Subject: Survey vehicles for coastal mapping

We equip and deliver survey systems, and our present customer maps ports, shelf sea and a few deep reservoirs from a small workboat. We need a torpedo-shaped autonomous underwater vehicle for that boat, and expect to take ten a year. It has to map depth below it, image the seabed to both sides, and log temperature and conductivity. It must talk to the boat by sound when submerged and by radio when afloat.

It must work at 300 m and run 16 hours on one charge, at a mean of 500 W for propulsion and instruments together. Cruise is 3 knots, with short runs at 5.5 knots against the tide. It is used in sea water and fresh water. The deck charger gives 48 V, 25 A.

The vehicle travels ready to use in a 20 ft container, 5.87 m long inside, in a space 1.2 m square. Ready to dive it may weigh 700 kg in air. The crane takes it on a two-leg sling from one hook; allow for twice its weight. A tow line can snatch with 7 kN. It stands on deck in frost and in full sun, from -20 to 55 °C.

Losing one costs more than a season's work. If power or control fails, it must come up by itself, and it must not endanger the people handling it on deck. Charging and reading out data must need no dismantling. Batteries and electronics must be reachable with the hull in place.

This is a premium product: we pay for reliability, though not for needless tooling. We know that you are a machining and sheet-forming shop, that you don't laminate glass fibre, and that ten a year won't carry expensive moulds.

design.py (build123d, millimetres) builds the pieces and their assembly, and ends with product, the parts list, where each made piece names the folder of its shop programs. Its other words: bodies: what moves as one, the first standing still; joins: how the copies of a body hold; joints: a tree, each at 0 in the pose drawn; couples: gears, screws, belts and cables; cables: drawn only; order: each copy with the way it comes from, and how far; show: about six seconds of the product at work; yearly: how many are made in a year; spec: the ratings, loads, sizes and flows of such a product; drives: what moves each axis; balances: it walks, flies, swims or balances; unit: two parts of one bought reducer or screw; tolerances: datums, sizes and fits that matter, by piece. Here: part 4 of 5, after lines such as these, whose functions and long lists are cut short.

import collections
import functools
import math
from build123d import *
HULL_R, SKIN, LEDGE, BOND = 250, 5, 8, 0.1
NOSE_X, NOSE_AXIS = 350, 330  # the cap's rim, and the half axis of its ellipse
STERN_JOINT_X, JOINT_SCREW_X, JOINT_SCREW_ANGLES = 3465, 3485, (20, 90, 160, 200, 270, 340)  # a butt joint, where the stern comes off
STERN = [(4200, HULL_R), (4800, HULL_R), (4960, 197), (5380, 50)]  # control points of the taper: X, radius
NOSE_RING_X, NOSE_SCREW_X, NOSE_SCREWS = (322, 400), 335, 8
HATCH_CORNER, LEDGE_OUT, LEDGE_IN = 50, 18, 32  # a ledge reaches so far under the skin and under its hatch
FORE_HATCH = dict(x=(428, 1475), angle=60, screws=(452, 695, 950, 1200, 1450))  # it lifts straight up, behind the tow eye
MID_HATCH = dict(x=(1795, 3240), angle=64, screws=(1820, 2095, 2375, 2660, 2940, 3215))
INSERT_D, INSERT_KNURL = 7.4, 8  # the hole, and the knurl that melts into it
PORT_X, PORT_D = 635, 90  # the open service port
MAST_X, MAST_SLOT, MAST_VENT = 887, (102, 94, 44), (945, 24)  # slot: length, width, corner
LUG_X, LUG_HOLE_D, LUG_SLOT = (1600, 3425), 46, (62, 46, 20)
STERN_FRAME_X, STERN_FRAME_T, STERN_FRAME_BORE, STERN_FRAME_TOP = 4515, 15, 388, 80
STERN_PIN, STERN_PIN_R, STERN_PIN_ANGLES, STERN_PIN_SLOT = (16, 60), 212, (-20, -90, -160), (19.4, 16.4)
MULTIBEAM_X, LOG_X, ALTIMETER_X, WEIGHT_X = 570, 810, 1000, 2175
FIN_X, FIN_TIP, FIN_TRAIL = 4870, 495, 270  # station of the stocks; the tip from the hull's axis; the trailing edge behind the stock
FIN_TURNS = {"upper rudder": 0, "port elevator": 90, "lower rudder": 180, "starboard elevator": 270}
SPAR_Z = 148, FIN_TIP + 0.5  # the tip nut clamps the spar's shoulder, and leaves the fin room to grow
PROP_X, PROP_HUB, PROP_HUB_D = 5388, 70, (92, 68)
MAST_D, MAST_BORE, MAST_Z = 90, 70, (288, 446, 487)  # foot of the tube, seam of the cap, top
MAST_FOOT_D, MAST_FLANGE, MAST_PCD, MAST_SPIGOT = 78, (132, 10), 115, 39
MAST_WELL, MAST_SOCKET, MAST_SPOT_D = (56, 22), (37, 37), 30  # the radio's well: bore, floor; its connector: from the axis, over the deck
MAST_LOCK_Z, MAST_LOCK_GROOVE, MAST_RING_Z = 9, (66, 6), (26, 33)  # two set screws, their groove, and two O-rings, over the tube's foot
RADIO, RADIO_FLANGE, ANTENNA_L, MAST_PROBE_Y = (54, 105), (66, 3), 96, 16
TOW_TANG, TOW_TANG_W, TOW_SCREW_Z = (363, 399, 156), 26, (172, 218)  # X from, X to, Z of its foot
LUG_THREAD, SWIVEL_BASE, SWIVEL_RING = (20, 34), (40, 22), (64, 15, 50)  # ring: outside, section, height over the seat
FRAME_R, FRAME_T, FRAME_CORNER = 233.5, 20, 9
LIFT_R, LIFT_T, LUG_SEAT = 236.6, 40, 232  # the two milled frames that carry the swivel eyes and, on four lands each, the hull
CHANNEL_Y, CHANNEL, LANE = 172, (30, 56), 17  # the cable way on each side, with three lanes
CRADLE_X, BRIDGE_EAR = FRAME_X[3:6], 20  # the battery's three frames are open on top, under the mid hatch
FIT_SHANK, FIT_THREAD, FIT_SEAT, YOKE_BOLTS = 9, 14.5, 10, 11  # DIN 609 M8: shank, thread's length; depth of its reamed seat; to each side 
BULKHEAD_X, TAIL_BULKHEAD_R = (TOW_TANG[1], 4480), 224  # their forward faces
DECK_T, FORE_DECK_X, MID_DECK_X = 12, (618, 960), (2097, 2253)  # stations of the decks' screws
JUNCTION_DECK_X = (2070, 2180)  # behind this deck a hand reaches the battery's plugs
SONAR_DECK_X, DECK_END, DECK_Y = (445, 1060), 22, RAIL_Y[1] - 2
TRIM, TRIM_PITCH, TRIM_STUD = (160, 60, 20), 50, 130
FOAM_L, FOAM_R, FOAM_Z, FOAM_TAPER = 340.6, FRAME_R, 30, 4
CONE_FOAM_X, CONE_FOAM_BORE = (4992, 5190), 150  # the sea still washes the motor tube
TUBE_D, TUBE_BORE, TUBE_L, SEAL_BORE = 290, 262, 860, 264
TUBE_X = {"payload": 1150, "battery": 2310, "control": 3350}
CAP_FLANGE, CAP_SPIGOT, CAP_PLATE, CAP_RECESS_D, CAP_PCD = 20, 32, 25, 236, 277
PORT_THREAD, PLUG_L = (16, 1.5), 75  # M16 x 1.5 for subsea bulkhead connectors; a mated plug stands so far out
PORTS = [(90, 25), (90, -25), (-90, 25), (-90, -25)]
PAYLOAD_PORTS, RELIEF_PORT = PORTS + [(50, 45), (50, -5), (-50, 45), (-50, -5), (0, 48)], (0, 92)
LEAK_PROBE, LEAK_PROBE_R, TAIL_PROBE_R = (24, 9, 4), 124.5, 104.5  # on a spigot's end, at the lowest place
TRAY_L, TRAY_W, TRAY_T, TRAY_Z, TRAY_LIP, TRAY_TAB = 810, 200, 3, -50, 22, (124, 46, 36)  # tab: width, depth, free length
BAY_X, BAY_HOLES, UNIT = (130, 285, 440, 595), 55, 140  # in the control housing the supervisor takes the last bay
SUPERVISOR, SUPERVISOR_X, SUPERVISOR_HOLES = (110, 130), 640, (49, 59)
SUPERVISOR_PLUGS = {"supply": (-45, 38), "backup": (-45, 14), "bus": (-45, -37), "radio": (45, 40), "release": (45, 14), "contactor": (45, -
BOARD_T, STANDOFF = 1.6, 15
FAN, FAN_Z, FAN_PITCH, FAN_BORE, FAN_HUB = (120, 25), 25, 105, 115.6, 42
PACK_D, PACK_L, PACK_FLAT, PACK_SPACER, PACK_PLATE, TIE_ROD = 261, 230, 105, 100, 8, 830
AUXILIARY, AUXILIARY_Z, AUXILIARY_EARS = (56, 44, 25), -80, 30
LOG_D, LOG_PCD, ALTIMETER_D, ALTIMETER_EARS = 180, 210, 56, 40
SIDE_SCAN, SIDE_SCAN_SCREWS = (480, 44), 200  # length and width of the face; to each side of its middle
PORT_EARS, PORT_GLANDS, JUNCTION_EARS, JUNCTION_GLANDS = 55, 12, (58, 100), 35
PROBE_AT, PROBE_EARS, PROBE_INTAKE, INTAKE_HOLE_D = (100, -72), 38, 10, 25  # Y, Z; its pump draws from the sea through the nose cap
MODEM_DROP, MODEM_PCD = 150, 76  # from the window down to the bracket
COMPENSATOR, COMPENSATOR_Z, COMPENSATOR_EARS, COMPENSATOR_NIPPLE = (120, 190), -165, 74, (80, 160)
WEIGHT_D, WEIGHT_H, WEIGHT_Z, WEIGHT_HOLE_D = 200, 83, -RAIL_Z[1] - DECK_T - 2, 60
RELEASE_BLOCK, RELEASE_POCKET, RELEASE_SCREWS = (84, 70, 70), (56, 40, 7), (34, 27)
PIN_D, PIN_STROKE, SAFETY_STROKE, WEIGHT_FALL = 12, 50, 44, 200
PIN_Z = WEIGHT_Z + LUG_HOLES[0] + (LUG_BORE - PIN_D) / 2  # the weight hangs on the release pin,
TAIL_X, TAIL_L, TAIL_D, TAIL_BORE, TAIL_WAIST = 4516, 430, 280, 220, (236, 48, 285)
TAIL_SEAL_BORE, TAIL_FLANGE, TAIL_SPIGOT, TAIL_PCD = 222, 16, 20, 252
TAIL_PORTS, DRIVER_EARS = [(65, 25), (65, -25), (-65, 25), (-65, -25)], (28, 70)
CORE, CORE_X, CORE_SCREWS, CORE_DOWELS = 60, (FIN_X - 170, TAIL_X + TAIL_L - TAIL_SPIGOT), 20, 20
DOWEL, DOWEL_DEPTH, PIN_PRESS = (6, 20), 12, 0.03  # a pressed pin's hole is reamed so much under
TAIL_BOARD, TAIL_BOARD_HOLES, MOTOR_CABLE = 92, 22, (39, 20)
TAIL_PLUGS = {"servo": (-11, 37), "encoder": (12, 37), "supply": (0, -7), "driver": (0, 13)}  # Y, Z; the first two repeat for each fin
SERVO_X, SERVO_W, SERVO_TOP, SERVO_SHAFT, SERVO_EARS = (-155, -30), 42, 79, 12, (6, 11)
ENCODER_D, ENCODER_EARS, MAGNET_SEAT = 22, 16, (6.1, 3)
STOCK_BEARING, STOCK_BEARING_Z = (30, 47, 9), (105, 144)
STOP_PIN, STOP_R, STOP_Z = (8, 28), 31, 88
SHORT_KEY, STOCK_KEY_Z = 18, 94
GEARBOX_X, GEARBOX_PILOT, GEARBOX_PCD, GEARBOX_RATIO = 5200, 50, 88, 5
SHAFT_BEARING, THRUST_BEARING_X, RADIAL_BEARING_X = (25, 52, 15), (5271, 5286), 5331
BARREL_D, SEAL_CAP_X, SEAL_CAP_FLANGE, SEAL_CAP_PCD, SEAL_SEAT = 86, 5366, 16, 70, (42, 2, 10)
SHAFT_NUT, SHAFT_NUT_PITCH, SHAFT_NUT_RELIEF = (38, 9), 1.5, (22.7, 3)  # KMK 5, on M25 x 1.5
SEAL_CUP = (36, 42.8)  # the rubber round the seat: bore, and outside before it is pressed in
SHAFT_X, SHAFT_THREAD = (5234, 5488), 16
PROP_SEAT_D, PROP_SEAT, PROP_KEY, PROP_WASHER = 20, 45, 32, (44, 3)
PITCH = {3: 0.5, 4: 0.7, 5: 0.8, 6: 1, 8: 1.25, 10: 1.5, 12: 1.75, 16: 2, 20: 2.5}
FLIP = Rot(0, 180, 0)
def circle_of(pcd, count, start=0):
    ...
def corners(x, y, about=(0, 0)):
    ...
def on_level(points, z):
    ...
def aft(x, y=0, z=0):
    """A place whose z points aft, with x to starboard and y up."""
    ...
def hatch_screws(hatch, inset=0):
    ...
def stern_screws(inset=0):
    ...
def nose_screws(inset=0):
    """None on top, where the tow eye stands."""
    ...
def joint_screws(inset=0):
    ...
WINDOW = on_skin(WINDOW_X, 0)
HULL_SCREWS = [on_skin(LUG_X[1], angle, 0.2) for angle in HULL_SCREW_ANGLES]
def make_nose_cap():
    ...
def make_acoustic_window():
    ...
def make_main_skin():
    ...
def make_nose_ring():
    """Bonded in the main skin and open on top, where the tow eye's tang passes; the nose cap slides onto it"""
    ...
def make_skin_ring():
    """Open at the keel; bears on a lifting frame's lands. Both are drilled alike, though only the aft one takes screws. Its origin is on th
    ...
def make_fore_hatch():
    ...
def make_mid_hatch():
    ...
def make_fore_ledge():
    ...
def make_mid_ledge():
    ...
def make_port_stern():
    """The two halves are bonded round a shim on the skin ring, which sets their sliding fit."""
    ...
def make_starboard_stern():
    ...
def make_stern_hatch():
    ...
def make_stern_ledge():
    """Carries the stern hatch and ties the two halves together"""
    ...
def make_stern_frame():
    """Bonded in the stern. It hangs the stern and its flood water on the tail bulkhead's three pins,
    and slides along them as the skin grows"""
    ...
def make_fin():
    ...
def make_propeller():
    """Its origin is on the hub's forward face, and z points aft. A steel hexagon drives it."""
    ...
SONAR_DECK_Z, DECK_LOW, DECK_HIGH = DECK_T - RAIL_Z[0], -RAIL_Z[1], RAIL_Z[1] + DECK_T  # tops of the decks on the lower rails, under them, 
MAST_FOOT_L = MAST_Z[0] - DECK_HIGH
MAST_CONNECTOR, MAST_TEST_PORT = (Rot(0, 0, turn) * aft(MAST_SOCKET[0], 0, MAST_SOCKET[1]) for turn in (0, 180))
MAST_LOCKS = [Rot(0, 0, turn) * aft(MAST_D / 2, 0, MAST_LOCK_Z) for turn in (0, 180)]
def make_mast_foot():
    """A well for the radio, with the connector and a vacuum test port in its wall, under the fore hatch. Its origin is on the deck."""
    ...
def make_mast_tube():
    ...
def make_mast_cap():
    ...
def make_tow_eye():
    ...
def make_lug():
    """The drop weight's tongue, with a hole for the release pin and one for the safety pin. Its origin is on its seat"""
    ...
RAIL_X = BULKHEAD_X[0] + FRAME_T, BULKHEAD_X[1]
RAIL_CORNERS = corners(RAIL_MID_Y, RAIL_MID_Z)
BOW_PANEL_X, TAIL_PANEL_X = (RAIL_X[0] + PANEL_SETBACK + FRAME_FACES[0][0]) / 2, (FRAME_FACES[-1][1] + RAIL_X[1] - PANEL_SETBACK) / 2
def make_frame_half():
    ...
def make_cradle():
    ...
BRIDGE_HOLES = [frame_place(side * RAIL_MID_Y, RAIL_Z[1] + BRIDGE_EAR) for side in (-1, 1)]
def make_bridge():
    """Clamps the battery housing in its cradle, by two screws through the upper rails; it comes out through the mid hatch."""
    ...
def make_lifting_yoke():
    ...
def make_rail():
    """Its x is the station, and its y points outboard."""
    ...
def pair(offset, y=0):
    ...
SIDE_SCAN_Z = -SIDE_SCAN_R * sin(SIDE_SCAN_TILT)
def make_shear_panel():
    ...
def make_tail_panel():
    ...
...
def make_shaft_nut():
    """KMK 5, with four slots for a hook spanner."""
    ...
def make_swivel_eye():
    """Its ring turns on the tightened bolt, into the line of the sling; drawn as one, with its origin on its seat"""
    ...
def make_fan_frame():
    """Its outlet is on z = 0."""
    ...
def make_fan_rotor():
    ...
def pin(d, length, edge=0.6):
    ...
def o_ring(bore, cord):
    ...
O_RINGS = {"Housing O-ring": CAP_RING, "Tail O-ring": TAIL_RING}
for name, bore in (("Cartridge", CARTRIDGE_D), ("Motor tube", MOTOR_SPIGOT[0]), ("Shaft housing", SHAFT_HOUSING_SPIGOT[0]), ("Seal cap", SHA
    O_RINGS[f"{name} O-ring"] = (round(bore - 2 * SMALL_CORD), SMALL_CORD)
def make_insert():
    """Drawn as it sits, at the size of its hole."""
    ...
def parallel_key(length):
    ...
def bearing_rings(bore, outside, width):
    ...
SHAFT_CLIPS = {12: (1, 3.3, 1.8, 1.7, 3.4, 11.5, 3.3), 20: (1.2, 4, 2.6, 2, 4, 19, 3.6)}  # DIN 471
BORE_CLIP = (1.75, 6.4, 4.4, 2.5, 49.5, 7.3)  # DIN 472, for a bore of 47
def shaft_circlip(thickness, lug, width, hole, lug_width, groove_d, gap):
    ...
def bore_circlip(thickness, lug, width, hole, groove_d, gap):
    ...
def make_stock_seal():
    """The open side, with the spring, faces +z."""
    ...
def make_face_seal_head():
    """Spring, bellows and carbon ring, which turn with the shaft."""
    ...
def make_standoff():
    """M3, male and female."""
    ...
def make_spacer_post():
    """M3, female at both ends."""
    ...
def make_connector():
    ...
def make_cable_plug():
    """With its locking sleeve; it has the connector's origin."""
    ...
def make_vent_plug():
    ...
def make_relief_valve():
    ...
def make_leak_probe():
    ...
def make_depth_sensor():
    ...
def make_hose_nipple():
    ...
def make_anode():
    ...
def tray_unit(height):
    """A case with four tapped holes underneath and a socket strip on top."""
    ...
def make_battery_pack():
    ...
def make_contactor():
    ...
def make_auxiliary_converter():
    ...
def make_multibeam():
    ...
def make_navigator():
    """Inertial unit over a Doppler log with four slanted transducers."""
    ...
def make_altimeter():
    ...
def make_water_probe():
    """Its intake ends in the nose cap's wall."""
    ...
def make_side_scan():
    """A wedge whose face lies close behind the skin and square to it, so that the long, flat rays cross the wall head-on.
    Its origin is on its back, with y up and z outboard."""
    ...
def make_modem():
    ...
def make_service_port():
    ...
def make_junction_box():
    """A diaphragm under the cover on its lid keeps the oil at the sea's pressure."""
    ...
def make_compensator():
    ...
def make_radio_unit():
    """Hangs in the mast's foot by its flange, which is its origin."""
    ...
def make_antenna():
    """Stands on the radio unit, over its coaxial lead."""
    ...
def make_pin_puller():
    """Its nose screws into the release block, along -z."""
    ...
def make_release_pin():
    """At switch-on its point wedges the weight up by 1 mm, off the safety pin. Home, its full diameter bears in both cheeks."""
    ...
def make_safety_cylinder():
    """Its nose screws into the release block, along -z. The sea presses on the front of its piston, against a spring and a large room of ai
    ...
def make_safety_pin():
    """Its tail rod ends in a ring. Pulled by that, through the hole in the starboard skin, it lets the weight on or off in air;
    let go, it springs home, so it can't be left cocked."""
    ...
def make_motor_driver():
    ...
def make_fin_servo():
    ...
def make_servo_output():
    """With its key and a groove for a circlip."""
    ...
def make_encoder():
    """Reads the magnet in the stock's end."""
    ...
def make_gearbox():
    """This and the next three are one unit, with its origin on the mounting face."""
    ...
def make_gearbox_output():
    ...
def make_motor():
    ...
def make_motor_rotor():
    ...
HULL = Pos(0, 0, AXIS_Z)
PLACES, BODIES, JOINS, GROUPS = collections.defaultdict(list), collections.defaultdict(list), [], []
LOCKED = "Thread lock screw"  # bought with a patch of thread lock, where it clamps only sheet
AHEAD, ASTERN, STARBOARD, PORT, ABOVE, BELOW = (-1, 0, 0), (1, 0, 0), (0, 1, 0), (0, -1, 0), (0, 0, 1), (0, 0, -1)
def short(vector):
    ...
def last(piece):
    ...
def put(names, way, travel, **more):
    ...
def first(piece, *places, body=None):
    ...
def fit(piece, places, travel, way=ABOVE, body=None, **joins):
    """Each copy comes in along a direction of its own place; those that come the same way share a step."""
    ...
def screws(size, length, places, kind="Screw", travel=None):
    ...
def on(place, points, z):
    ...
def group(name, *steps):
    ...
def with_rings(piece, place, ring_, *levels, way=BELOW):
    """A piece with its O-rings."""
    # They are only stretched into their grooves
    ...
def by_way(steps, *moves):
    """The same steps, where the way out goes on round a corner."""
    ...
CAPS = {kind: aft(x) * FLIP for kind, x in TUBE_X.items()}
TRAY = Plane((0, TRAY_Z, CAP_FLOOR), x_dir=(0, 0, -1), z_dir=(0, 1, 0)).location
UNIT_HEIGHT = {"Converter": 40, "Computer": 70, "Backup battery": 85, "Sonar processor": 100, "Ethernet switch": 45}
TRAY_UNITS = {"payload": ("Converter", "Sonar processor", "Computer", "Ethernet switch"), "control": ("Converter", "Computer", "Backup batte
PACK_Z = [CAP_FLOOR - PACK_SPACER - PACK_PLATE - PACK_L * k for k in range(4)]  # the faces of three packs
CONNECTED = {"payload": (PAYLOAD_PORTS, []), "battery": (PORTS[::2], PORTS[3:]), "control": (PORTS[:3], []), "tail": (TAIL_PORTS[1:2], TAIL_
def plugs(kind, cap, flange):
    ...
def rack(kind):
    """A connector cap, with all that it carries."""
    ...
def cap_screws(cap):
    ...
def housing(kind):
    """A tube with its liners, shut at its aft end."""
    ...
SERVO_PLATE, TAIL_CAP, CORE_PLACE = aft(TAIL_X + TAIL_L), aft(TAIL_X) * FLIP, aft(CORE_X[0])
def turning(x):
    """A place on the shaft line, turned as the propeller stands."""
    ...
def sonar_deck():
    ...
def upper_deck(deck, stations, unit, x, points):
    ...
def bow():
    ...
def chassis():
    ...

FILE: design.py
def amidships():
    """What goes in and out through the mid hatch."""
    clear = MID_HATCH["x"][1] - LEDGE_IN - 12
    steps = by_way(put(rack("control"), AHEAD, TUBE_X["control"] + TUBE_L - CAP_FLANGE - clear), (0, 0, 2 * HULL_R))
    steps += by_way(cap_screws(CAPS["control"]) + plugs("control", CAPS["control"], CAP_FLANGE), (clear - TUBE_X["control"], 0, 0), (0, 0, 2 * HULL_R))
    battery = housing("battery") + put(rack("battery"), AHEAD, TUBE_L) + cap_screws(CAPS["battery"])
    steps += put(group("battery housing", battery), ABOVE, 2 * HULL_R)
    steps += by_way(plugs("battery", CAPS["battery"], CAP_FLANGE), (0, -PORTS[0][0] / 2, 0), (0, 0, 2 * HULL_R))
    for k, x in enumerate(CRADLE_X[::-1], 1):
        end = x + FRAME_T / 2 + BOND + FOAM_L
        bridge = group(f"bridge {k}", first("Bridge", aft(x)), fit("Crown block", aft(end - FOAM_L / 2), 30, glue="Bridge"))
        steps += by_way(put(bridge, ABOVE, 2), (clear - end, 0, 0), (0, 0, HULL_R)) if end > clear else put(bridge, ABOVE, HULL_R)
    steps += screws(8, 55, [aft(x) * place for x in CRADLE_X for place in BRIDGE_HOLES])
    return steps + upper_deck("Junction deck", JUNCTION_DECK_X, "Junction box", JUNCTION_X, JUNCTION_HOLES)


def forward():
    """What goes in and out through the open nose and the fore hatch."""
    steps = put(rack("payload"), AHEAD, TUBE_X["payload"] + TUBE_L - NOSE_RING_X[0]) + cap_screws(CAPS["payload"])
    steps += put(sonar_deck(), AHEAD, SONAR_DECK_X[1]) + by_way(screws(8, 25, on_level(deck_screws(FORE_DECK_X), SONAR_DECK_Z), travel=60), (-SONAR_DECK_X[1], 0, 0))
    steps += plugs("payload", CAPS["payload"], CAP_FLANGE)
    steps += put(bow(), AHEAD, 150) + screws(10, 40, on(aft(BULKHEAD_X[0]) * FLIP, RAIL_CORNERS, 0))
    return steps + upper_deck("Mast deck", FORE_DECK_X, "Service port", PORT_X, PORT_HOLES)


# ---- Hull, and what goes on from outside


def with_inserts(piece, places, place=Pos()):
    # The inserts go in hot and hold by their knurl, 0.6 over the hole, which is not drawn
    return group(piece.lower(), first(piece, place), fit("Insert", places, 20, press=piece))


def hull():
    inset, length = SKIN + BOND, STERN_JOINT_X - NOSE_X
    steps = first("Main skin", Pos()) + fit("Skin ring", Pos(LUG_X[0], 0, 0), length, AHEAD, glue="Main skin")
    for piece, places, place, way in (
        ("Fore ledge", hatch_screws(FORE_HATCH, inset), Pos(), AHEAD),
        ("Nose ring", nose_screws(inset), Pos(), AHEAD),
        ("Mid ledge", hatch_screws(MID_HATCH, inset), Pos(), ASTERN),
        ("Skin ring", joint_screws(inset), Pos(LUG_X[1], 0, 0), ASTERN),
    ):
        steps += put(with_inserts(piece, places, place), way, length)
        JOINS.append([last(piece), last("Main skin"), "glue"])
    return put(group("hull", steps), ASTERN, STERN[-1][0]) + screws(8, 30, HULL_SCREWS, "Sunk screw")


def stern_half(piece, turn):
    return group(piece.lower(), first(piece, Pos()), fit("Cone block", aft(sum(CONE_FOAM_X) / 2) * Rot(0, 0, turn), HULL_R, PORT, glue=piece))


def stern():
    steps = put(with_inserts("Stern ledge", stern_screws(SKIN + BOND)), ABOVE, 0) + put(stern_half("Port stern", 90), PORT, 2 * HULL_R)
    steps += fit("Stern frame", aft(STERN_FRAME_X), 2 * HULL_R, ASTERN) + put(stern_half("Starboard stern", -90), STARBOARD, 2 * HULL_R)
    JOINS.extend([last(half), last(other), "glue"] for half in ("Port stern", "Starboard stern") for other in ("Stern ledge", "Stern frame"))
    JOINS.append([last("Starboard stern"), last("Port stern"), "glue"])
    return put(group("stern", steps), ASTERN, SHAFT_X[1] - STERN_JOINT_X) + screws(5, 12, joint_screws(0.2), "Sunk screw")


def mast():
    foot, tube, top = (Pos(MAST_X, 0, z) for z in (DECK_HIGH, MAST_Z[0], MAST_Z[0] + MAST_SPIGOT))
    steps = with_rings("Mast foot", foot, "Mast", *(MAST_FOOT_L + z for z in MAST_RING_Z), way=ABOVE)
    steps += fit("Leak probe", foot * Pos(0, MAST_PROBE_Y, MAST_WELL[1]), 200, glue="Mast foot")
    steps += fit("Connector", foot * MAST_CONNECTOR, 40) + fit("Vent plug", foot * MAST_TEST_PORT, 40)
    steps += fit("Radio unit", top, RADIO[1] + 5, glue="Mast foot") + fit("Antenna", top * Pos(0, 0, RADIO_FLANGE[1]), 30, glue="Radio unit")
    steps += put(group("radome", first("Mast tube", tube), fit("Mast cap", Pos(MAST_X, 0, MAST_Z[1]), 30, glue="Mast tube")), ABOVE, 180)
    steps += fit("Mast set screw", [tube * lock for lock in MAST_LOCKS], 20)
    return put(group("mast", steps), ABOVE, 200) + screws(6, 20, on(foot, circle_of(MAST_PCD, 6, 30), MAST_FLANGE[1])) + fit("Cable plug", foot * MAST_CONNECTOR, 25)


def with_foam(hatch, block):
    return put(group(hatch.lower(), first(hatch, Pos()), fit(block, Pos(), 250, BELOW, glue=hatch)), ABOVE, 400)


def outfit():
    steps = hull() + stern() + amidships() + forward() + mast() + fit("Swivel eye", [Pos(x, 0, LUG_SEAT) for x in LUG_X], 70)
    steps += fit("Tow eye", Pos(), 120) + by_way(screws(10, 55, [aft(TOW_TANG[0], 0, z) * FLIP for z in TOW_SCREW_Z], travel=110), (0, 0, 100))
    nose = first("Nose cap", Pos()) + fit("Acoustic window", WINDOW, 60, BELOW, glue="Nose cap")
    nose += fit("Nose block", [Rot(turn, 0, 0) for turn in (90, -90)], NOSE_X, ASTERN, glue="Nose cap")
    steps += put(group("nose", nose), AHEAD, NOSE_X) + screws(5, 12, nose_screws(0.2), "Sunk screw")
    steps += with_foam("Fore hatch", "Fore block") + fit("Mid hatch", Pos(), 400) + with_foam("Stern hatch", "Aft block")
    steps += screws(5, 12, hatch_screws(FORE_HATCH, 0.2) + hatch_screws(MID_HATCH, 0.2) + stern_screws(0.2), "Sunk screw")
    for fin, frame in zip(FIN_TURNS, FIN_FRAMES):
        steps += fit("Spar", frame, 100, body=fin) + fit("Drive block", frame, 350, body=fin) + fit("Fin", frame, 400, body=fin)
        steps += fit("Washer M12", frame * Pos(0, 0, SPAR_Z[1]), 25, body=fin) + fit("Tip nut", frame * Pos(0, 0, SPAR_Z[1] + 2.5), 25, body=fin)
    seat = PROP_X + PROP_SEAT
    for piece, place in (("Thrust washer", aft(PROP_X - PROP_WASHER[1])), ("Long key", turning(SHAFT_X[0]) * PROPELLER_KEY), ("Hub sleeve", turning(PROP_X)), ("Propeller", turning(PROP_X)), ("Large washer", aft(seat)), ("Locknut M16", aft(seat + 3)), ("Spinner", aft(PROP_X + PROP_HUB))):
        steps += fit(piece, place, 100, body="propeller")
    steps += fit("Long set screw", aft(PROP_X + PROP_HUB) * SPINNER_SCREW, 35, body="propeller")
    weight = Pos(WEIGHT_X, 0, WEIGHT_Z)
    weight = group("drop weight", first("Drop weight", weight, body="drop weight"), fit("Lug", weight, 45, body="drop weight"))
    # Without current the release pin is drawn; the safety pin is held back by its ring while the weight is jacked up
    return steps + put(weight, BELOW, 200, aside={"Release pin-1": [0, -PIN_STROKE, 0], "Safety pin-1": [0, SAFETY_STROKE, 0]})


STEPS = chassis() + outfit()
for soft, how, pieces in (("Clamp liner", "clamp", "Frame half, Lifting yoke, Cradle, Bridge"), ("Grommet", "clamp", "Frame half, Lifting yoke"), ("Grommet", "glue", "Cradle")):
    for k, place in enumerate(PLACES[soft], 1):
        for piece in pieces.split(", "):
            JOINS += [[f"{piece}-{n}", f"{soft}-{k}", how] for n, half in enumerate(PLACES[piece], 1) if abs(half.position.X - place.position.X) < FRAME_T]


# ==== Cables


def cable(d, *route, frame=Pos(), finish="black rubber"):
    """Runs straight from corner to corner of its route, round bends of 3.4 diameters."""
    points, through = [(HULL * frame * Pos(*point)).position for point in route], []
    ways = [(b - a).normalized() for a, b in zip(points, points[1:])]
    for point, before, after in zip(points, ways[:1] + ways, ways + ways[-1:]):
        cut = 3.4 * d * math.tan(math.radians(before.get_angle(after)) / 2)
        through += [(point - before * cut, before), (point + after * cut, after)] if cut > 0.1 else [(point, after)]
    return {"d": d, "finish": finish, "through": [["hull", [round(v, 1) for v in point], short(way)] for point, way in through]}


def wet_cables():
    """Between the housings, sensors and tail. Three lanes run along each side, between the buoyancy blocks."""
    payload, battery, control = (x - CAP_FLANGE - PLUG_L for x in TUBE_X.values())
    behind, tail_ = TUBE_X["control"] + TUBE_L + CAP_FLANGE + 30, TAIL_X - TAIL_FLANGE - PLUG_L
    (y, z), (inner_y, inner_z), (_, low_z), tail_y = PORTS[0], PAYLOAD_PORTS[4], PAYLOAD_PORTS[5], TAIL_PORTS[0][0]
    side, lane, g, gland_z, turn = CHANNEL_Y, LANE, JUNCTION_GLANDS, DECK_HIGH - 22, 45
    plug = lambda y, z, x=payload: [(x - turn, y, z), (x, y, z)]
    scan, nipple, stub, puller = PANEL_FACE - 15, BULKHEAD_X[1] - COMPENSATOR_NIPPLE[1], MODEM * Pos(0, 0, -20), -RELEASE_BLOCK[1] / 2 - 118
    box, (probe_y, probe_z), mast_, mast_z = JUNCTION_X, PROBE_AT, MAST_X + MAST_SOCKET[0], DECK_HIGH + MAST_SOCKET[1]
    radio, data_z, probe, well = MAST_Z[0] + MAST_SPIGOT, PAYLOAD_PORTS[8][1], RAIL_X[0] + 27, mast_ - CAP_PLATE - 8
    return [
        cable(8, (LOG_X + LOG_D / 2 + 15, 0, inner_z), (960, 0, inner_z), *plug(inner_y, inner_z)),  # navigator
        cable(8, (MULTIBEAM_X, 0, SONAR_DECK_Z + 75), (MULTIBEAM_X, 0, z), (690, 115, z), (940, 115, z), *plug(y, z)),  # multibeam head
        cable(6, (ALTIMETER_X, 0, SONAR_DECK_Z + 35), (ALTIMETER_X, 0, low_z), (ALTIMETER_X, inner_y, low_z), (payload, inner_y, low_z)),  # altimeter
        *(cable(6, (BOW_PANEL_X, s * scan, SIDE_SCAN_Z), (BOW_PANEL_X, s * 140, SIDE_SCAN_Z), (950, s * 140, SIDE_SCAN_Z), *plug(s * y, -z)) for s in (1, -1)),  # side-scan arrays
        cable(8, stub.position, (stub * Pos(0, 0, -45)).position, (340, -135, inner_z - 10), (480, -135, inner_z - 10), (930, -115, inner_z), *plug(-inner_y, inner_z)),  # modem
        cable(6, (probe, probe_y, probe_z), (probe + 24, probe_y, probe_z), (probe + 24, probe_y, low_z), (520, -105, low_z), (930, -105, low_z), *plug(-inner_y, low_z)),  # water probe
        cable(10, (box - g, -g, gland_z), (box - g, -g, 0), (box - g, -side, 0), (payload - turn, -side, 0), *plug(-y, z)),  # payload trunk
        cable(10, (box + g, g, gland_z), (box + g, g, 0), (box + g, side, 0), (control - turn, side, 0), *plug(y, z, control)),  # control trunk
        cable(10, (box + g, -g, gland_z), (box + g, -g, gland_z - 20), *plug(-y, z, battery)),  # battery to junction box
        cable(6, (WEIGHT_X, puller, PIN_Z), (WEIGHT_X, puller - 22, PIN_Z), (WEIGHT_X, puller - 22, -30), (box - g, g, -30), (box - g, g, gland_z)),  # pin puller and its end switch
        cable(10, (PORT_X, PORT_GLANDS, gland_z), (PORT_X, PORT_GLANDS, 70), (PORT_X, side, 70), (payload, side, lane), (battery - turn, side, lane), *plug(y, z, battery)),  # charging and stop switch
        cable(8, (PORT_X, -PORT_GLANDS, gland_z), (PORT_X, -PORT_GLANDS, 84), (930, -PORT_GLANDS, 84), *plug(0, data_z)),  # Ethernet, for data and software on deck
        cable(12, *plug(y, -z, battery)[::-1], (battery - turn, side, -lane), (behind, side, -lane), *plug(tail_y, -z, tail_)),  # propulsion
        cable(6, (mast_ + PLUG_L, 0, mast_z), (1030, 0, mast_z), (1030, 0, 110), (1030, -side, 98), (payload + 60, -side, lane), (control - turn, -side, lane), *plug(-y, z, control)),  # supply and data of the radio unit, and the mast's leak probe
        cable(3, (well, 0, mast_z), (well - 12, 0, mast_z), (well - 12, 0, radio - RADIO[1]), finish="grey rubber"),  # from the mast's connector to the radio unit
        cable(1.5, (well, 3, mast_z), (well - 8, 3, mast_z), (well - 8, MAST_PROBE_Y, mast_z), (well - 8, MAST_PROBE_Y, DECK_HIGH + MAST_WELL[1] + LEAK_PROBE[2]), finish="grey rubber"),  # and to the leak probe
        cable(4, (MAST_X, 0, radio + RADIO_FLANGE[1]), (MAST_X, 0, radio + RADIO_FLANGE[1] + 30)),  # 50 ohm coaxial lead to the antenna
        cable(10, *plug(-y, -z, control)[::-1], (control - turn, -side, 0), (behind, -side, 0), *plug(-tail_y, -z, tail_)),  # servo supply and bus
        cable(10, (nipple, 0, COMPENSATOR_Z + COMPENSATOR_NIPPLE[0]), (nipple, 0, z), (tail_ - 20, tail_y, z), (TAIL_X - TAIL_FLANGE - 36, tail_y, z), finish="clear"),
    ]


STUD_Z = CAP_FLOOR - 8  # where a connector ends inside its cap


def leak_cables():
    """From the probes at both ends of each housing, and from the tail's, to spare cores of its cable.
    The tail's lead runs from the cap to the lid, so it too is cut 200 longer than drawn, and has a plug."""
    near, far, low = -CAP_SPIGOT - LEAK_PROBE[2] / 2, CAP_SPIGOT + LEAK_PROBE[2] / 2 - TUBE_L, LEAK_PROBE[1] / 2 - LEAK_PROBE_R
    way = [(0, low), (0, -105), (55, -105), (75, -70), (75, 10), PORTS[0]]
    sides = {"payload": 1, "battery": 1, "control": -1}  # on which the trunk enters
    runs = [(CAPS[kind], [*((s * x, y, near) for x, y in way), (s * PORTS[0][0], PORTS[0][1], STUD_Z)]) for kind, s in sides.items()]
    runs += [(CAPS[kind], [(0, low + 2, far), (0, low + 2, near)]) for kind in TRAY_UNITS]  # along the keel
    runs += [(CAPS["battery"], [(0, low, far), (0, 80, far), (30, PACK_FLAT + 6, far), (30, PACK_FLAT + 6, -60), (*PORTS[0], -60), (*PORTS[0], STUD_Z)])]  # over the packs
    tail_z, (x, y) = -TAIL_SPIGOT - LEAK_PROBE[2] / 2, TAIL_PORTS[1]
    runs += [(TAIL_CAP, [(0, LEAK_PROBE[1] / 2 - TAIL_PROBE_R, tail_z), (0, -86, tail_z), (46, -86, tail_z), (x, y - 20, tail_z), (x, y, tail_z), (x, y, TAIL_FLOOR - 8)])]
    return [cable(3, *run, frame=cap, finish="grey rubber") for cap, run in runs]


def battery_cables():
    y, level, terminals = PACK_FLAT + 8, CAP_FLOOR - PACK_SPACER + 30, [z - PACK_L / 2 for z in PACK_Z[:3]]
    runs = [[(0, y, a - 15), (0, y, b + 15)] for a, b in zip(terminals, terminals[1:])] + [[(0, y, terminals[0] + 15), (0, y, level), (0, 30, level)]]
    runs += [[(math.copysign(55, x), y, level), (x, y, level), (x, y, STUD_Z)] for x, y in sum(CONNECTED["battery"], [])]
    floor, (trunk, service) = CAP_FLOOR - PACK_SPACER, CONNECTED["battery"][0]
    feed = [(0, -30, floor + 15), (0, AUXILIARY_Z + AUXILIARY[1] / 2, floor + 15)]  # from the live side of the contactor
    lead = lambda x, port: [(x, AUXILIARY_Z, floor + AUXILIARY[2]), (x, AUXILIARY_Z, floor + 70), (*port, floor + 70), (*port, STUD_Z)]
    standby, enable = lead(15, trunk), lead(-15, service)  # 26 V to the supervisor; one pole of the stop switch
    stop = [(*service, STUD_Z), (*service, floor + 70), (*trunk, floor + 70), (*trunk, STUD_Z)]  # its other pole, on to the supervisor
    return [cable(d, *run, frame=CAPS["battery"], finish="red rubber") for d, some in ((8, runs), (4, (feed, standby, enable, stop))) for run in some]


def tray_cables(kind, runs):
    """Each run has its own lane over the tray. Its ends are ports of the cap, units, the fan, or plugs of the supervisor."""
    height = 90

    def end(what, lane):
        if what in TRAY_UNITS[kind]:
            z = CAP_FLOOR - BAY_X[TRAY_UNITS[kind].index(what)]
            return [(lane, TRAY_Z + UNIT_HEIGHT[what], z), (lane, height, z)]
        if what == "fan":
            z = CAP_FLOOR - TRAY_L + FAN[1]
            return [(0, FAN_Z + FAN[0] / 2 - 1, z), (0, FAN_Z + FAN[0] / 2 - 1, z + 25), (lane, height, z + 70)]
        if what in SUPERVISOR_PLUGS:
            x, y, z = (TRAY * Pos(SUPERVISOR_X, 0, STANDOFF + BOARD_T) * Pos(*SUPERVISOR_PLUGS[what])).position
            return [(x, y, z), (x, y + 40, z), (lane, height, z)]
        return [(*what, STUD_Z), (*what, STUD_Z - 25), (lane, height, STUD_Z - 80)]

    lanes = [100 * k / (len(runs) - 1) - 50 for k in range(len(runs))]
    return [cable(5, *end(a, lane), *end(b, lane)[::-1], frame=CAPS[kind], finish="grey rubber") for (a, b), lane in zip(runs, lanes)]


def payload_cables():
    trunk, side_a, multibeam, side_b, modem, probe, navigator, altimeter, deck = PAYLOAD_PORTS
    converter, sonar, computer, switch = TRAY_UNITS["payload"]
    runs = [(side_b, sonar), (multibeam, sonar), (altimeter, switch), (navigator, switch), (converter, sonar), (converter, computer), (converter, switch), (converter, "fan"), (deck, switch)]
    return tray_cables("payload", runs + [(sonar, switch), (computer, switch), (modem, switch), (probe, converter), (probe, switch), (trunk, converter), (trunk, switch), (side_a, sonar)])


def control_cables():
    mast_, tail_, trunk, depth = PORTS
    converter, computer, backup = TRAY_UNITS["control"]
    runs = [(depth, converter), (depth, computer), (trunk, computer), (trunk, converter), (trunk, "sensors"), (trunk, "release"), (trunk, "contactor"), (computer, "bus"), (converter, "fan")]
    return tray_cables("control", runs + [(converter, computer), (converter, backup), (backup, "backup"), (trunk, "supply"), (tail_, computer), (tail_, converter), (tail_, "sensors"), (mast_, "sensors"), (mast_, "radio"), (mast_, computer)])


def tail_cables():
    """The leads from the lid to what lies behind it are cut 200 longer than drawn, so that it can be drawn forward and unplugged."""
    stud, driver, board_, (y, z) = TAIL_X - TAIL_FLOOR + 8, TAIL_X - TAIL_FLOOR + 45, CORE_X[0] - STANDOFF - BOARD_T, TAIL_PORTS[1]
    plug = lambda name, lead: [(board_ - lead, *TAIL_PLUGS[name]), (board_, *TAIL_PLUGS[name])]
    motor, corner = GEARBOX_X - 180, 54
    cables = [
        cable(8, (stud, y, z), (driver + 35, y, z), (driver + 35, 8, z - 15), (driver, 8, z - 15), finish="red rubber"),
        cable(8, (driver, 30, 45), (driver + 40, 30, 45), (board_ - 20, corner, corner), (FIN_X - 10, corner, corner), (CORE_X[1] - 20, *MOTOR_CABLE), (CORE_X[1] + 40, *MOTOR_CABLE), (motor - 20, 25, 12), (motor, 25, 12), finish="red rubber"),
        cable(6, (stud, -y, z), (driver + 30, -y, z), *plug("supply", 50), finish="grey rubber"),
        cable(5, (driver, -20, 30), (driver + 35, -20, 30), *plug("driver", 50), finish="grey rubber"),
    ]
    for turn in FIN_TURNS.values():
        frame, servo_y = Rot(turn, 0, 0), TAIL_PLUGS["servo"][0]
        cables.append(cable(4, *plug("servo", 35)[::-1], (board_ - 35, servo_y, 68), (FIN_X + SERVO_X[0], servo_y, 68), frame=frame, finish="grey rubber"))
        cables.append(cable(4, *plug("encoder", 35)[::-1], (board_ - 35, 32, 68), (FIN_X, 32, 68), (FIN_X, ENCODER_D / 2, 68), frame=frame, finish="grey rubber"))
    return cables


# ==== Assembly


def copies(piece, shape):
    return [HULL * place * shape for place in PLACES[piece]]


if __name__ == "__main__":
    stock_rings, shaft_rings = bearing_rings(*STOCK_BEARING), bearing_rings(*SHAFT_BEARING)
    assembly = Compound(children=[
        *copies("Nose cap", make_nose_cap()),  # Nose cap
        *copies("Main skin", make_main_skin()),  # Main skin
        *copies("Port stern", make_port_stern()),  # Port stern
        *copies("Starboard stern", make_starboard_stern()),  # Starboard stern
        *copies("Fore hatch", make_fore_hatch()),  # Fore hatch
        *copies("Mid hatch", make_mid_hatch()),  # Mid hatch
        *copies("Stern hatch", make_stern_hatch()),  # Stern hatch
        *copies("Nose ring", make_nose_ring()),  # Nose ring
        *copies("Skin ring", make_skin_ring()),  # Skin ring
        *copies("Fore ledge", make_fore_ledge()),  # Fore ledge
        *copies("Mid ledge", make_mid_ledge()),  # Mid ledge
        *copies("Stern ledge", make_stern_ledge()),  # Stern ledge
        *copies("Stern frame", make_stern_frame()),  # Stern frame
        *copies("Fin", make_fin()),  # Fin
        *copies("Acoustic window", make_acoustic_window()),  # Acoustic window
        *copies("Propeller", make_propeller()),  # Propeller
        *copies("Mast tube", make_mast_tube()),  # Mast tube
        *copies("Mast cap", make_mast_cap()),  # Mast cap
        *copies("Spinner", make_spinner()),  # Spinner
        *copies("Guide disc", make_guide_disc()),  # Guide disc
        *copies("Clamp liner", make_clamp_liner()),  # Clamp liner
        *copies("Grommet", make_grommet()),  # Grommet
        *copies("Buoyancy block", make_buoyancy_block()),  # Buoyancy block
        *copies("Crown block", make_crown_block()),  # Crown block
        *copies("Flank block", make_flank_block()),  # Flank block
        *copies("Bow block", make_bow_block()),  # Bow block
        *copies("Nose block", make_nose_block()),  # Nose block
        *copies("Cone block", make_cone_block()),  # Cone block
        *copies("Tail block", make_tail_block()),  # Tail block
        *copies("Fore block", make_fore_block()),  # Fore block
        *copies("Aft block", make_aft_block()),  # Aft block
        *copies("Supervisor board", make_supervisor_board()),  # Supervisor board
        *copies("Tail board", make_tail_board()),  # Tail board
        *copies("Frame half", make_frame_half()),  # Frame half
        *copies("Cradle", make_cradle()),  # Cradle
        *copies("Bridge", make_bridge()),  # Bridge
        *copies("Lifting yoke", make_lifting_yoke()),  # Lifting yoke
        *copies("Fore bulkhead", make_fore_bulkhead()),  # Fore bulkhead
        *copies("Tail bulkhead", make_tail_bulkhead()),  # Tail bulkhead
        *copies("Sonar deck", make_sonar_deck()),  # Sonar deck
        *copies("Mast deck", make_mast_deck()),  # Mast deck
        *copies("Release deck", make_release_deck()),  # Release deck
        *copies("Junction deck", make_junction_deck()),  # Junction deck
        *copies("Rail", make_rail()),  # Rail
        *copies("Shear panel", make_shear_panel()),  # Shear panel
        *copies("Bow panel", make_bow_panel()),  # Bow panel
        *copies("Tail panel", make_tail_panel()),  # Tail panel
        *copies("Trim shelf", make_trim_shelf()),  # Trim shelf
        *copies("Mast foot", make_mast_foot()),  # Mast foot
        *copies("Pack plate", make_pack_plate()),  # Pack plate
        *copies("Servo core", make_servo_core()),  # Servo core
        *copies("Pack spacer", make_pack_spacer()),  # Pack spacer
        *copies("Bearing spacer", make_bearing_spacer()),  # Bearing spacer
        *copies("Housing tube", make_housing_tube()),  # Housing tube
        *copies("Plain cap", make_plain_cap()),  # Plain cap
        *copies("Port cap", make_port_cap()),  # Port cap
        *copies("Payload cap", make_payload_cap()),  # Payload cap
        *copies("Tail housing", make_tail_housing()),  # Tail housing
        *copies("Tail port cap", make_tail_port_cap()),  # Tail port cap
        *copies("Tail lid", make_tail_lid()),  # Tail lid
        *copies("Servo plate", make_servo_plate()),  # Servo plate
        *copies("Cartridge", make_cartridge()),  # Cartridge
        *copies("Motor tube", make_motor_tube()),  # Motor tube
        *copies("Shaft housing", make_shaft_housing()),  # Shaft housing
        *copies("Seal cap", make_seal_cap()),  # Seal cap
        *copies("Release block", make_release_block()),  # Release block
        *copies("Drive block", make_drive_block()),  # Drive block
        *copies("Tray", make_tray()),  # Tray
        *copies("Nose bracket", make_nose_bracket()),  # Nose bracket
        *copies("Lug", make_lug()),  # Lug
        *copies("Trim weight", make_trim_weight()),  # Trim weight
        *copies("Stock", make_stock()),  # Stock
        *copies("Stock sleeve", make_stock_sleeve()),  # Stock sleeve
        *copies("Spar", make_spar()),  # Spar
        *copies("Propeller shaft", make_propeller_shaft()),  # Propeller shaft
        *copies("Coupling", make_coupling()),  # Coupling
        *copies("Thrust washer", make_thrust_washer()),  # Thrust washer
        *copies("Hub sleeve", make_hub_sleeve()),  # Hub sleeve
        *copies("Tow eye", make_tow_eye()),  # Tow eye
        *copies("Stock gear", make_stock_gear()),  # Stock gear
        *copies("Pinion", make_pinion()),  # Pinion
        *copies("Drop weight", make_drop_weight()),  # Drop weight
        *copies("Fit bolt M8x25", fit_bolt(25)),  # Fit bolt M8x25
        *copies("Fit bolt M8x40", fit_bolt(40)),  # Fit bolt M8x40
        *copies("Screw M6x20", cap_screw(6, 20)),  # Screw M6x20
        *copies("Screw M6x80", cap_screw(6, 80)),  # Screw M6x80
        *copies("Screw M8x35", cap_screw(8, 35)),  # Screw M8x35
        *copies("Screw M8x25", cap_screw(8, 25)),  # Screw M8x25
        *copies("Thread lock screw M5x12", cap_screw(5, 12)),  # Thread lock screw M5x12
        *copies("Thread lock screw M8x16", cap_screw(8, 16)),  # Thread lock screw M8x16
        *copies("Screw M6x35", cap_screw(6, 35)),  # Screw M6x35
        *copies("Thread lock screw M5x10", cap_screw(5, 10)),  # Thread lock screw M5x10
        *copies("Screw M3x8", cap_screw(3, 8)),  # Screw M3x8
        *copies("Screw M10x80", cap_screw(10, 80)),  # Screw M10x80
        *copies("Screw M10x55", cap_screw(10, 55)),  # Screw M10x55
        *copies("Screw M4x35", cap_screw(4, 35)),  # Screw M4x35
        *copies("Screw M6x25", cap_screw(6, 25)),  # Screw M6x25
        *copies("Thread lock screw M8x20", cap_screw(8, 20)),  # Thread lock screw M8x20
        *copies("Thread lock screw M6x16", cap_screw(6, 16)),  # Thread lock screw M6x16
        *copies("Screw M10x40", cap_screw(10, 40)),  # Screw M10x40
        *copies("Screw M5x16", cap_screw(5, 16)),  # Screw M5x16
        *copies("Screw M4x12", cap_screw(4, 12)),  # Screw M4x12
        *copies("Screw M5x20", cap_screw(5, 20)),  # Screw M5x20
        *copies("Screw M8x55", cap_screw(8, 55)),  # Screw M8x55
        *copies("Sunk screw M8x30", sunk_screw(8, 30)),  # Sunk screw M8x30
        *copies("Sunk screw M5x12", sunk_screw(5, 12)),  # Sunk screw M5x12
        *copies("Locknut M8", lock_nut(8, 13, 6.8, 9.2)),  # Locknut M8
        *copies("Locknut M16", lock_nut(16, 24, 14.8, 19.6)),  # Locknut M16
        *copies("Washer M8", ring(16, 8.4, 1.6)),  # Washer M8
        *copies("Washer M12", ring(24, 13, 2.5)),  # Washer M12
        *copies("Large washer", ring(50, 17, 3)),  # Large washer
        *copies("Set screw", set_screw(6, 8)),  # Set screw
        *copies("Long set screw", set_screw(6, SPINNER_SCREW_L)),  # Long set screw
        *copies("Mast set screw", set_screw(5, 12)),  # Mast set screw
        *copies("Tie rod", threaded_rod(TIE_ROD)),  # Tie rod
        *copies("Trim stud", threaded_rod(TRIM_STUD)),  # Trim stud

        *copies("Tip nut", make_tip_nut()),  # Tip nut
        *copies("Shaft nut", make_shaft_nut()),  # Shaft nut
        *copies("Swivel eye", make_swivel_eye()),  # Swivel eye
        *copies("Dowel pin", pin(*DOWEL)),  # Dowel pin
        *copies("Stern pin", pin(*STERN_PIN, 1.6)),  # Stern pin
        *copies("Stop pin", pin(*STOP_PIN, 0.8)),  # Stop pin
        *copies("Magnet", pin(6, 3, 0.1)),  # Magnet
        *copies("Housing O-ring", o_ring(*O_RINGS["Housing O-ring"])),  # Housing O-ring
        *copies("Tail O-ring", o_ring(*O_RINGS["Tail O-ring"])),  # Tail O-ring
        *copies("Cartridge O-ring", o_ring(*O_RINGS["Cartridge O-ring"])),  # Cartridge O-ring
        *copies("Motor tube O-ring", o_ring(*O_RINGS["Motor tube O-ring"])),  # Motor tube O-ring
        *copies("Shaft housing O-ring", o_ring(*O_RINGS["Shaft housing O-ring"])),  # Shaft housing O-ring
        *copies("Seal cap O-ring", o_ring(*O_RINGS["Seal cap O-ring"])),  # Seal cap O-ring
        *copies("Mast O-ring", o_ring(*O_RINGS["Mast O-ring"])),  # Mast O-ring
        *copies("Tail lid O-ring", o_ring(*O_RINGS["Tail lid O-ring"])),  # Tail lid O-ring
        *copies("Insert", make_insert()),  # Insert
        *copies("Standoff", make_standoff()),  # Standoff
        *copies("Spacer post", make_spacer_post()),  # Spacer post
        *copies("Short key", parallel_key(SHORT_KEY)),  # Short key
        *copies("Long key", parallel_key(PROP_KEY)),  # Long key
        *copies("Circlip 12", shaft_circlip(*SHAFT_CLIPS[12])),  # Circlip 12
        *copies("Circlip 20", shaft_circlip(*SHAFT_CLIPS[20])),  # Circlip 20
        *copies("Circlip 47", bore_circlip(*BORE_CLIP)),  # Circlip 47
        *copies("Stock bearing inner ring", stock_rings[0]),  # Stock bearing inner ring
        *copies("Stock bearing outer ring", stock_rings[1]),  # Stock bearing outer ring
        *copies("Thrust bearing inner ring", shaft_rings[0]),  # Thrust bearing inner ring
        *copies("Thrust bearing outer ring", shaft_rings[1]),  # Thrust bearing outer ring
        *copies("Radial bearing inner ring", shaft_rings[0]),  # Radial bearing inner ring
        *copies("Radial bearing outer ring", shaft_rings[1]),  # Radial bearing outer ring
        *copies("Stock seal", make_stock_seal()),  # Stock seal
        *copies("Face seal head", make_face_seal_head()),  # Face seal head
        *copies("Face seal seat", ring(SEAL_CUP[0], 27, SEAL_SEAT[2] - SEAL_SEAT[1])),  # Face seal seat
        *copies("Face seal cup", sleeve(SEAL_CUP[1], SEAL_CUP[0], SEAL_SEAT[2] - SEAL_SEAT[1])),  # Face seal cup
        *copies("Connector", make_connector()),  # Connector
        *copies("Cable plug", make_cable_plug()),  # Cable plug
        *copies("Power connector", make_connector()),  # Power connector
        *copies("Power plug", make_cable_plug()),  # Power plug
        *copies("Relief valve", make_relief_valve()),  # Relief valve
        *copies("Leak probe", make_leak_probe()),  # Leak probe
        *copies("Vent plug", make_vent_plug()),  # Vent plug
        *copies("Hose nipple", make_hose_nipple()),  # Hose nipple
        *copies("Depth sensor", make_depth_sensor()),  # Depth sensor
        *copies("Anode", make_anode()),  # Anode
        *copies("Battery pack", make_battery_pack()),  # Battery pack
        *copies("Contactor", make_contactor()),  # Contactor
        *copies("Auxiliary converter", make_auxiliary_converter()),  # Auxiliary converter
        *copies("Fan frame", make_fan_frame()),  # Fan frame
        *copies("Fan rotor", make_fan_rotor()),  # Fan rotor
        *copies("Converter", tray_unit(UNIT_HEIGHT["Converter"])),  # Converter
        *copies("Computer", tray_unit(UNIT_HEIGHT["Computer"])),  # Computer
        *copies("Radio unit", make_radio_unit()),  # Radio unit
        *copies("Backup battery", tray_unit(UNIT_HEIGHT["Backup battery"])),  # Backup battery
        *copies("Sonar processor", tray_unit(UNIT_HEIGHT["Sonar processor"])),  # Sonar processor
        *copies("Ethernet switch", tray_unit(UNIT_HEIGHT["Ethernet switch"])),  # Ethernet switch
        *copies("Multibeam head", make_multibeam()),  # Multibeam head
        *copies("Navigator", make_navigator()),  # Navigator
        *copies("Altimeter", make_altimeter()),  # Altimeter
        *copies("Water probe", make_water_probe()),  # Water probe
        *copies("Side-scan array", make_side_scan()),  # Side-scan array
        *copies("Modem", make_modem()),  # Modem
        *copies("Antenna", make_antenna()),  # Antenna
        *copies("Service port", make_service_port()),  # Service port
        *copies("Junction box", make_junction_box()),  # Junction box
        *copies("Compensator", make_compensator()),  # Compensator
        *copies("Motor driver", make_motor_driver()),  # Motor driver
        *copies("Encoder", make_encoder()),  # Encoder
        *copies("Fin servo", make_fin_servo()),  # Fin servo
        *copies("Servo output", make_servo_output()),  # Servo output
        *copies("Gearbox", make_gearbox()),  # Gearbox
        *copies("Gearbox output", make_gearbox_output()),  # Gearbox output
        *copies("Motor", make_motor()),  # Motor
        *copies("Motor rotor", make_motor_rotor()),  # Motor rotor
        *copies("Pin puller", make_pin_puller()),  # Pin puller
        *copies("Release pin", make_release_pin()),  # Release pin
        *copies("Safety cylinder", make_safety_cylinder()),  # Safety cylinder
        *copies("Safety pin", make_safety_pin()),  # Safety pin
    ])


YELLOW, HARD, BRIGHT, CLEAR_ANODISED = "#f5c800 paint", "black anodised aluminium", "stainless steel", "aluminium"
ALLOY, MARINE = "aluminium 6061-T6", "stainless steel 316"


def made(material, finish, names):
    return {name: {"folder": name.lower().replace(" ", "_"), "material": material, "finish": finish} for name in names.split(", ")}


def unit(what, material, finish, grams, *threads):
    return {"bought": what, "material": material, "finish": finish, "grams": grams, **({"threads": list(threads)} if threads else {})}


def stainless(what, finish=BRIGHT):
    return {"bought": what, "material": MARINE, "finish": finish}


def circlip(what, grams):
    return {**unit(what, "spring steel", "blackened spring steel", grams), "flexible": True}


def thread(male, d, z0, z1, at=(0, 0), pitch=None):
    return {"male": male, "d": d, "pitch": pitch or PITCH[d], "from": [*short(at), z0], "to": [*short(at), z1]}


PORT_STUD = thread(True, PORT_THREAD[0], 0, -CAP_PLATE, pitch=PORT_THREAD[1])
PLUG_THREADS = thread(True, 20, 26, 12, pitch=1.5), thread(False, 20, 12, 26, pitch=1.5)
CASE_HOLES = [thread(False, 5, 0, 11, at) for at in corners(BAY_HOLES, BAY_HOLES)]
SERVO = "brushless servo gear motor 24 V 40 W 6000 rpm, 400:1, with holding brake 0.1 N m, encoder and CAN driver limited to 2.5 A, for use in oil"
GEAR_MOTOR = "brushless motor 48 V 1 kW 3500 rpm with Hall sensors and planetary gearbox 5:1, for use in oil"
PULLER = "fail-safe subsea pin puller, linear actuator 24 V 30 W, stroke 50, with tapered pin in a PTFE-lined guide, and end switch: a 3 W magnet holds the pin home, and a spring of 200 N, 1.5 N/mm, draws it when the current stops"
SAFETY = "hydrostatic safety pin, stroke 44, with an air room of 0.15 l: a spring of 23 N holds it home, and the sea draws it from 3 m down, right out at 7 m, or a pull of 55 N on its ring"
AXIAL_FAN = "axial fan 120 x 120 x 25, 12 V 3.6 W, 135 m3/h"
SEAT = "mechanical seal seat 27 x 42 x 8, silicon carbide in an NBR cup"
STOCK_BALLS, THRUST_BALLS = "ball bearing 6906, 30 x 47 x 9", "angular-contact ball bearing 7205 B, 25 x 52 x 15, ground for mounting in pairs"

# Plain screws, the lug, spars and tip nuts are given thread lock as they go in: a dry kind near ASA, which the liquid would craze
PIECES = {
    **made("ASA", YELLOW, "Nose cap, Main skin, Port stern, Starboard stern, Fore hatch, Mid hatch, Stern hatch"),
    **made("ASA", "dark grey plastic", "Nose ring, Skin ring, Fore ledge, Mid ledge, Stern ledge, Stern frame"),
    **made("ASA", "#a01220 paint", "Fin"),
    **made("PA12", "#c02838 paint", "Acoustic window"),
    **made("PA12", "black paint", "Propeller"),
    **made("PVC", "#c8b890 plastic", "Mast tube, Mast cap"),
    **made("acetal (POM)", "black plastic", "Spinner, Guide disc"),
    **made("rubber EPDM", "black rubber", "Clamp liner, Grommet"),
    **made("foam", "#e8dfc0 plastic", "Buoyancy block, Crown block, Flank block, Bow block, Nose block, Cone block, Tail block, Fore block, Aft block"),
    **made("FR4", "green plastic", "Supervisor board, Tail board"),
    **made(ALLOY, CLEAR_ANODISED, "Frame half, Lifting yoke, Fore bulkhead, Tail bulkhead, Sonar deck, Mast deck, Release deck, Junction deck"),
    **made(ALLOY, "#b4b8bc paint", "Rail"),
    **made(ALLOY, CLEAR_ANODISED, "Cradle, Bridge, Shear panel, Bow panel, Tail panel, Trim shelf, Mast foot"),
    **made(ALLOY, CLEAR_ANODISED, "Pack plate, Servo core"),
    **made(ALLOY, "aluminium", "Pack spacer, Bearing spacer"),
    **made(ALLOY, HARD, "Housing tube, Plain cap, Port cap, Payload cap, Tail housing, Tail port cap, Tail lid, Servo plate, Cartridge"),
    **made(ALLOY, HARD, "Motor tube, Shaft housing, Seal cap, Release block, Drive block"),
    **made("aluminium 5052-H32", CLEAR_ANODISED, "Tray, Nose bracket"),
    **made(MARINE, BRIGHT, "Lug, Trim weight, Stock, Stock sleeve, Spar, Propeller shaft, Coupling, Thrust washer, Hub sleeve"),
    **made(MARINE, "#3c3832 paint", "Tow eye"),
    **made("alloy steel 42CrMo4", "steel", "Stock gear, Pinion"),
    **made("structural steel S355", "zinc steel", "Drop weight"),
    **{name: stainless(f"ISO4762 {name.split()[-1]}") for name in PLACES if name.startswith(("Screw", LOCKED))},
    **{name: stainless(f"ISO10642 {name.split()[-1]}") for name in PLACES if name.startswith("Sunk screw")},
    **{f"Locknut M{size}": stainless(f"ISO7040 M{size}") for size in (8, 16)},
    **{f"Washer M{size}": stainless(f"ISO7089 M{size}") for size in (8, 12)},
    "Large washer": unit("large washer ISO7093 M16, 50 x 3", MARINE, BRIGHT, 41),
    "Set screw": stainless("ISO4026 M6x8"),
    "Long set screw": stainless(f"ISO4026 M6x{SPINNER_SCREW_L}"),
    "Mast set screw": stainless("ISO4026 M5x12"),
    "Tie rod": stainless(f"ROD M8x{TIE_ROD}"),
    "Trim stud": stainless(f"ROD M8x{TRIM_STUD}"),
    **{f"Fit bolt M8x{length}": unit(f"hexagon fit bolt DIN 609 M8 x {length}, shank 9 k6, A4-70", MARINE, BRIGHT, grams, thread(True, 8, FIT_THREAD - length, -length)) for length, grams in ((25, 17), (40, 25))},
    "Stern pin": stainless(f"ISO2338 {STERN_PIN[0]}x{STERN_PIN[1]}"),
    "Tip nut": stainless("DIN1587 M12", "blackened steel"),
    "Shaft nut": unit("bearing lock nut KMK 5, M25 x 1.5, with locking insert", "steel", "steel", 36, thread(False, SHAFT_BEARING[0], 0, SHAFT_NUT[1], pitch=SHAFT_NUT_PITCH)),
    "Swivel eye": unit("swivel eye bolt M20, duplex stainless, working load 2 t in any direction", "duplex stainless steel", BRIGHT, 480, thread(True, LUG_THREAD[0], 0, -LUG_THREAD[1])),
    "Dowel pin": {"bought": "ISO2338 6x20"},
    "Stop pin": unit("hardened dowel pin 8 m6 x 28, steel, ISO 8734", "hardened steel, 60 HRC", "steel", 11),
    "Magnet": {"bought": "MAGNET 6x3"},  # magnetised across its diameter, for the encoder
    **{name: {"bought": f"ORING {bore}x{cord}"} for name, (bore, cord) in O_RINGS.items()},
    "Insert": unit(f"heat-set threaded insert M5, knurled, {INSERT_KNURL} x {LEDGE}, for a hole of {INSERT_D}", MARINE, BRIGHT, 1.9, thread(False, 5, 0, -LEDGE)),
    "Standoff": unit("hexagon standoff M3 x 15, male and female", "brass", "nickel", 3, thread(True, 3, 0, -6), thread(False, 3, STANDOFF, STANDOFF - 8)),
    "Spacer post": unit("hexagon standoff M3 x 15, tapped through", "brass", "nickel", 2.5, thread(False, 3, 0, STANDOFF)),
    "Short key": unit(f"parallel key DIN6885 A 6 x 6 x {SHORT_KEY}", "steel C45", "steel", 4.7),
    "Long key": unit(f"parallel key DIN6885 A 6 x 6 x {PROP_KEY}", MARINE, BRIGHT, 8.7),
    "Circlip 12": circlip("shaft circlip DIN 471 12 x 1, groove 11.5 x 1.1", 0.5),
    "Circlip 20": circlip("shaft circlip DIN 471 20 x 1.2, groove 19 x 1.3", 1.3),
    "Circlip 47": circlip("bore circlip DIN 472 47 x 1.75, groove 49.5 x 1.85", 6.5),
    "Stock bearing inner ring": unit(STOCK_BALLS, "bearing steel", "steel", 18),
    "Stock bearing outer ring": unit(STOCK_BALLS, "bearing steel", "steel", 32),
    "Thrust bearing inner ring": unit(THRUST_BALLS, "bearing steel", "steel", 40),
    "Thrust bearing outer ring": unit(THRUST_BALLS, "bearing steel", "steel", 95),
    "Radial bearing inner ring": {"bought": "BEARING 6205"},
    "Radial bearing outer ring": {"bought": "BEARING 6205"},
    "Stock seal": unit("rotary shaft seal 35 x 44 x 7, type A, nbr, stainless spring", "rubber NBR", "black rubber", 7),
    "Face seal head": unit("mechanical seal head for a 25 shaft, NBR bellows and carbon face", "rubber NBR", "black rubber", 45),
    "Face seal seat": unit(SEAT, "ceramic", "grey plastic", 11),
    "Face seal cup": unit(SEAT, "rubber NBR", "black rubber", 4),
    "Connector": unit("subsea bulkhead connector M16 x 1.5 with face O-ring, 600 V 25 A", MARINE, BRIGHT, 85, PORT_STUD, PLUG_THREADS[0]),
    "Cable plug": unit("subsea cable plug, keyed, with locking sleeve", "acetal (POM)", "black plastic", 45, PLUG_THREADS[1]),
    "Power connector": unit("subsea bulkhead connector M16 x 1.5 with face O-ring, two poles, 600 V 50 A", MARINE, BRIGHT, 95, PORT_STUD, PLUG_THREADS[0]),
    "Power plug": unit("subsea cable plug, two poles, 50 A, keyed, with locking sleeve", "acetal (POM)", "red plastic", 55, PLUG_THREADS[1]),
    "Relief valve": unit("subsea pressure relief valve M16 x 1.5 with face O-ring and vacuum test port, opens at 0.3 bar", MARINE, BRIGHT, 90, PORT_STUD),
    "Leak probe": unit("self-adhesive leak probe with two electrodes", "FR4", "green plastic", 2),
    "Vent plug": unit("vent and test plug M16 x 1.5 with face O-ring", MARINE, BRIGHT, 60, PORT_STUD),
    "Hose nipple": unit("hose nipple M16 x 1.5 with face O-ring", MARINE, BRIGHT, 70, PORT_STUD),
    "Depth sensor": unit("pressure sensor 0 to 40 bar, 24 V 0.3 W, M16 x 1.5", MARINE, BRIGHT, 170, PORT_STUD),
    "Anode": unit("zinc anode 50 x 22", "zinc", "zinc steel", 265),
    "Battery pack": unit("lithium-ion battery pack 48 V 3 kWh with fuse, protection circuit and thermistors", "lithium-ion cells", "#2050a0 plastic", 21000),
    "Contactor": unit("contactor module 48 V 100 A with precharge and fuses, coil 24 V 4 W", "PA6-GF30", "black plastic", 600),
    "Auxiliary converter": unit("isolated DC-DC converter 48 V to 26 V, 60 W, with fuse and enable input", ALLOY, CLEAR_ANODISED, 150),
    "Fan frame": unit(AXIAL_FAN, "PBT-GF30", "black plastic", 101.5),
    "Fan rotor": unit(AXIAL_FAN, "PBT-GF30", "dark grey plastic", 70),
    "Converter": unit("isolated DC-DC converter 48 V to 24, 12 and 5 V, 400 W", ALLOY, CLEAR_ANODISED, 1100, *CASE_HOLES),
    "Computer": unit("fanless computer 12 V 25 W with CAN and Ethernet", ALLOY, "black paint", 1300, *CASE_HOLES),
    "Radio unit": unit("satellite and radio modem with GNSS receiver, 24 V 5 W, and recovery beacon on its own lithium cell with protection and thermistor", ALLOY, CLEAR_ANODISED, 400),
    "Backup battery": unit("LiFePO4 backup battery 22.4 V 6 Ah with fuse, charger, protection circuit and thermistor", "lithium iron phosphate cells", "#2050a0 plastic", 1600, *CASE_HOLES),
    "Sonar processor": unit("sonar processor 24 V 60 W", ALLOY, "black paint", 2000, *CASE_HOLES),
    "Ethernet switch": unit("Ethernet switch and serial server with switched 24 V outlets, 6 W", ALLOY, CLEAR_ANODISED, 600, *CASE_HOLES),
    "Multibeam head": unit("multibeam sonar head 400 kHz, 24 V 35 W", "titanium", "black rubber", 9000),
    "Navigator": unit("inertial navigator with Doppler log, 24 V 25 W", "titanium", "#6a6e74 paint", 12000),
    "Altimeter": unit("acoustic altimeter 24 V 2 W", "titanium", "black rubber", 700),
    "Water probe": unit("pumped conductivity and temperature sensor 12 V 3 W, with intake tube", "titanium", "#6a6e74 paint", 1000),
    "Side-scan array": unit("side-scan sonar transducer 400 kHz, face tilted 20 degrees", "polyurethane", "black rubber", 1200, *(thread(False, 6, 0, 16, at) for at in pair(SIDE_SCAN_SCREWS))),
    "Modem": unit("acoustic modem 24 V 8 W", "titanium", "black rubber", 1800, *(thread(False, 6, 0, 13, at) for at in circle_of(MODEM_PCD, 4, 45))),
    "Antenna": unit("GNSS, satellite and radio antenna", "PVC", "white plastic", 250),
    "Service port": unit("subsea deck socket for charging 48 V 25 A and Ethernet, with sealing cap and two-pole magnetic stop switch", "acetal (POM)", "black plastic", 900),
    "Junction box": unit("oil-filled junction box with four glands and a compensating diaphragm of 0.1 l", "acetal (POM)", "black plastic", 2200),
    "Compensator": unit("oil pressure compensator 1.5 l, 0.5 bar", "acetal (POM)", "black plastic", 2200),
    "Motor driver": unit("brushless motor driver 48 V 50 A with CAN, for use in oil", ALLOY, CLEAR_ANODISED, 700),
    "Encoder": unit("absolute magnetic encoder 14 bit with CAN, 5 V", ALLOY, CLEAR_ANODISED, 45),
    "Fin servo": unit(SERVO, ALLOY, "black paint", 740),
    "Servo output": unit(SERVO, "steel", "steel", 70),
    "Gearbox": unit(GEAR_MOTOR, "steel", "steel", 1100),
    "Gearbox output": unit(GEAR_MOTOR, "steel", "steel", 750),
    "Motor": unit(GEAR_MOTOR, "steel", "black paint", 2200),
    "Motor rotor": unit(GEAR_MOTOR, "steel", "steel", 950),
    "Pin puller": unit(PULLER, MARINE, BRIGHT, 850, thread(True, 20, 0, -14)),
    "Release pin": unit(PULLER, MARINE, BRIGHT, 85),
    "Safety cylinder": unit(SAFETY, "titanium", "#6a6e74 paint", 500, thread(True, 20, 0, -14)),
    "Safety pin": unit(SAFETY, "titanium", "#6a6e74 paint", 100),
}
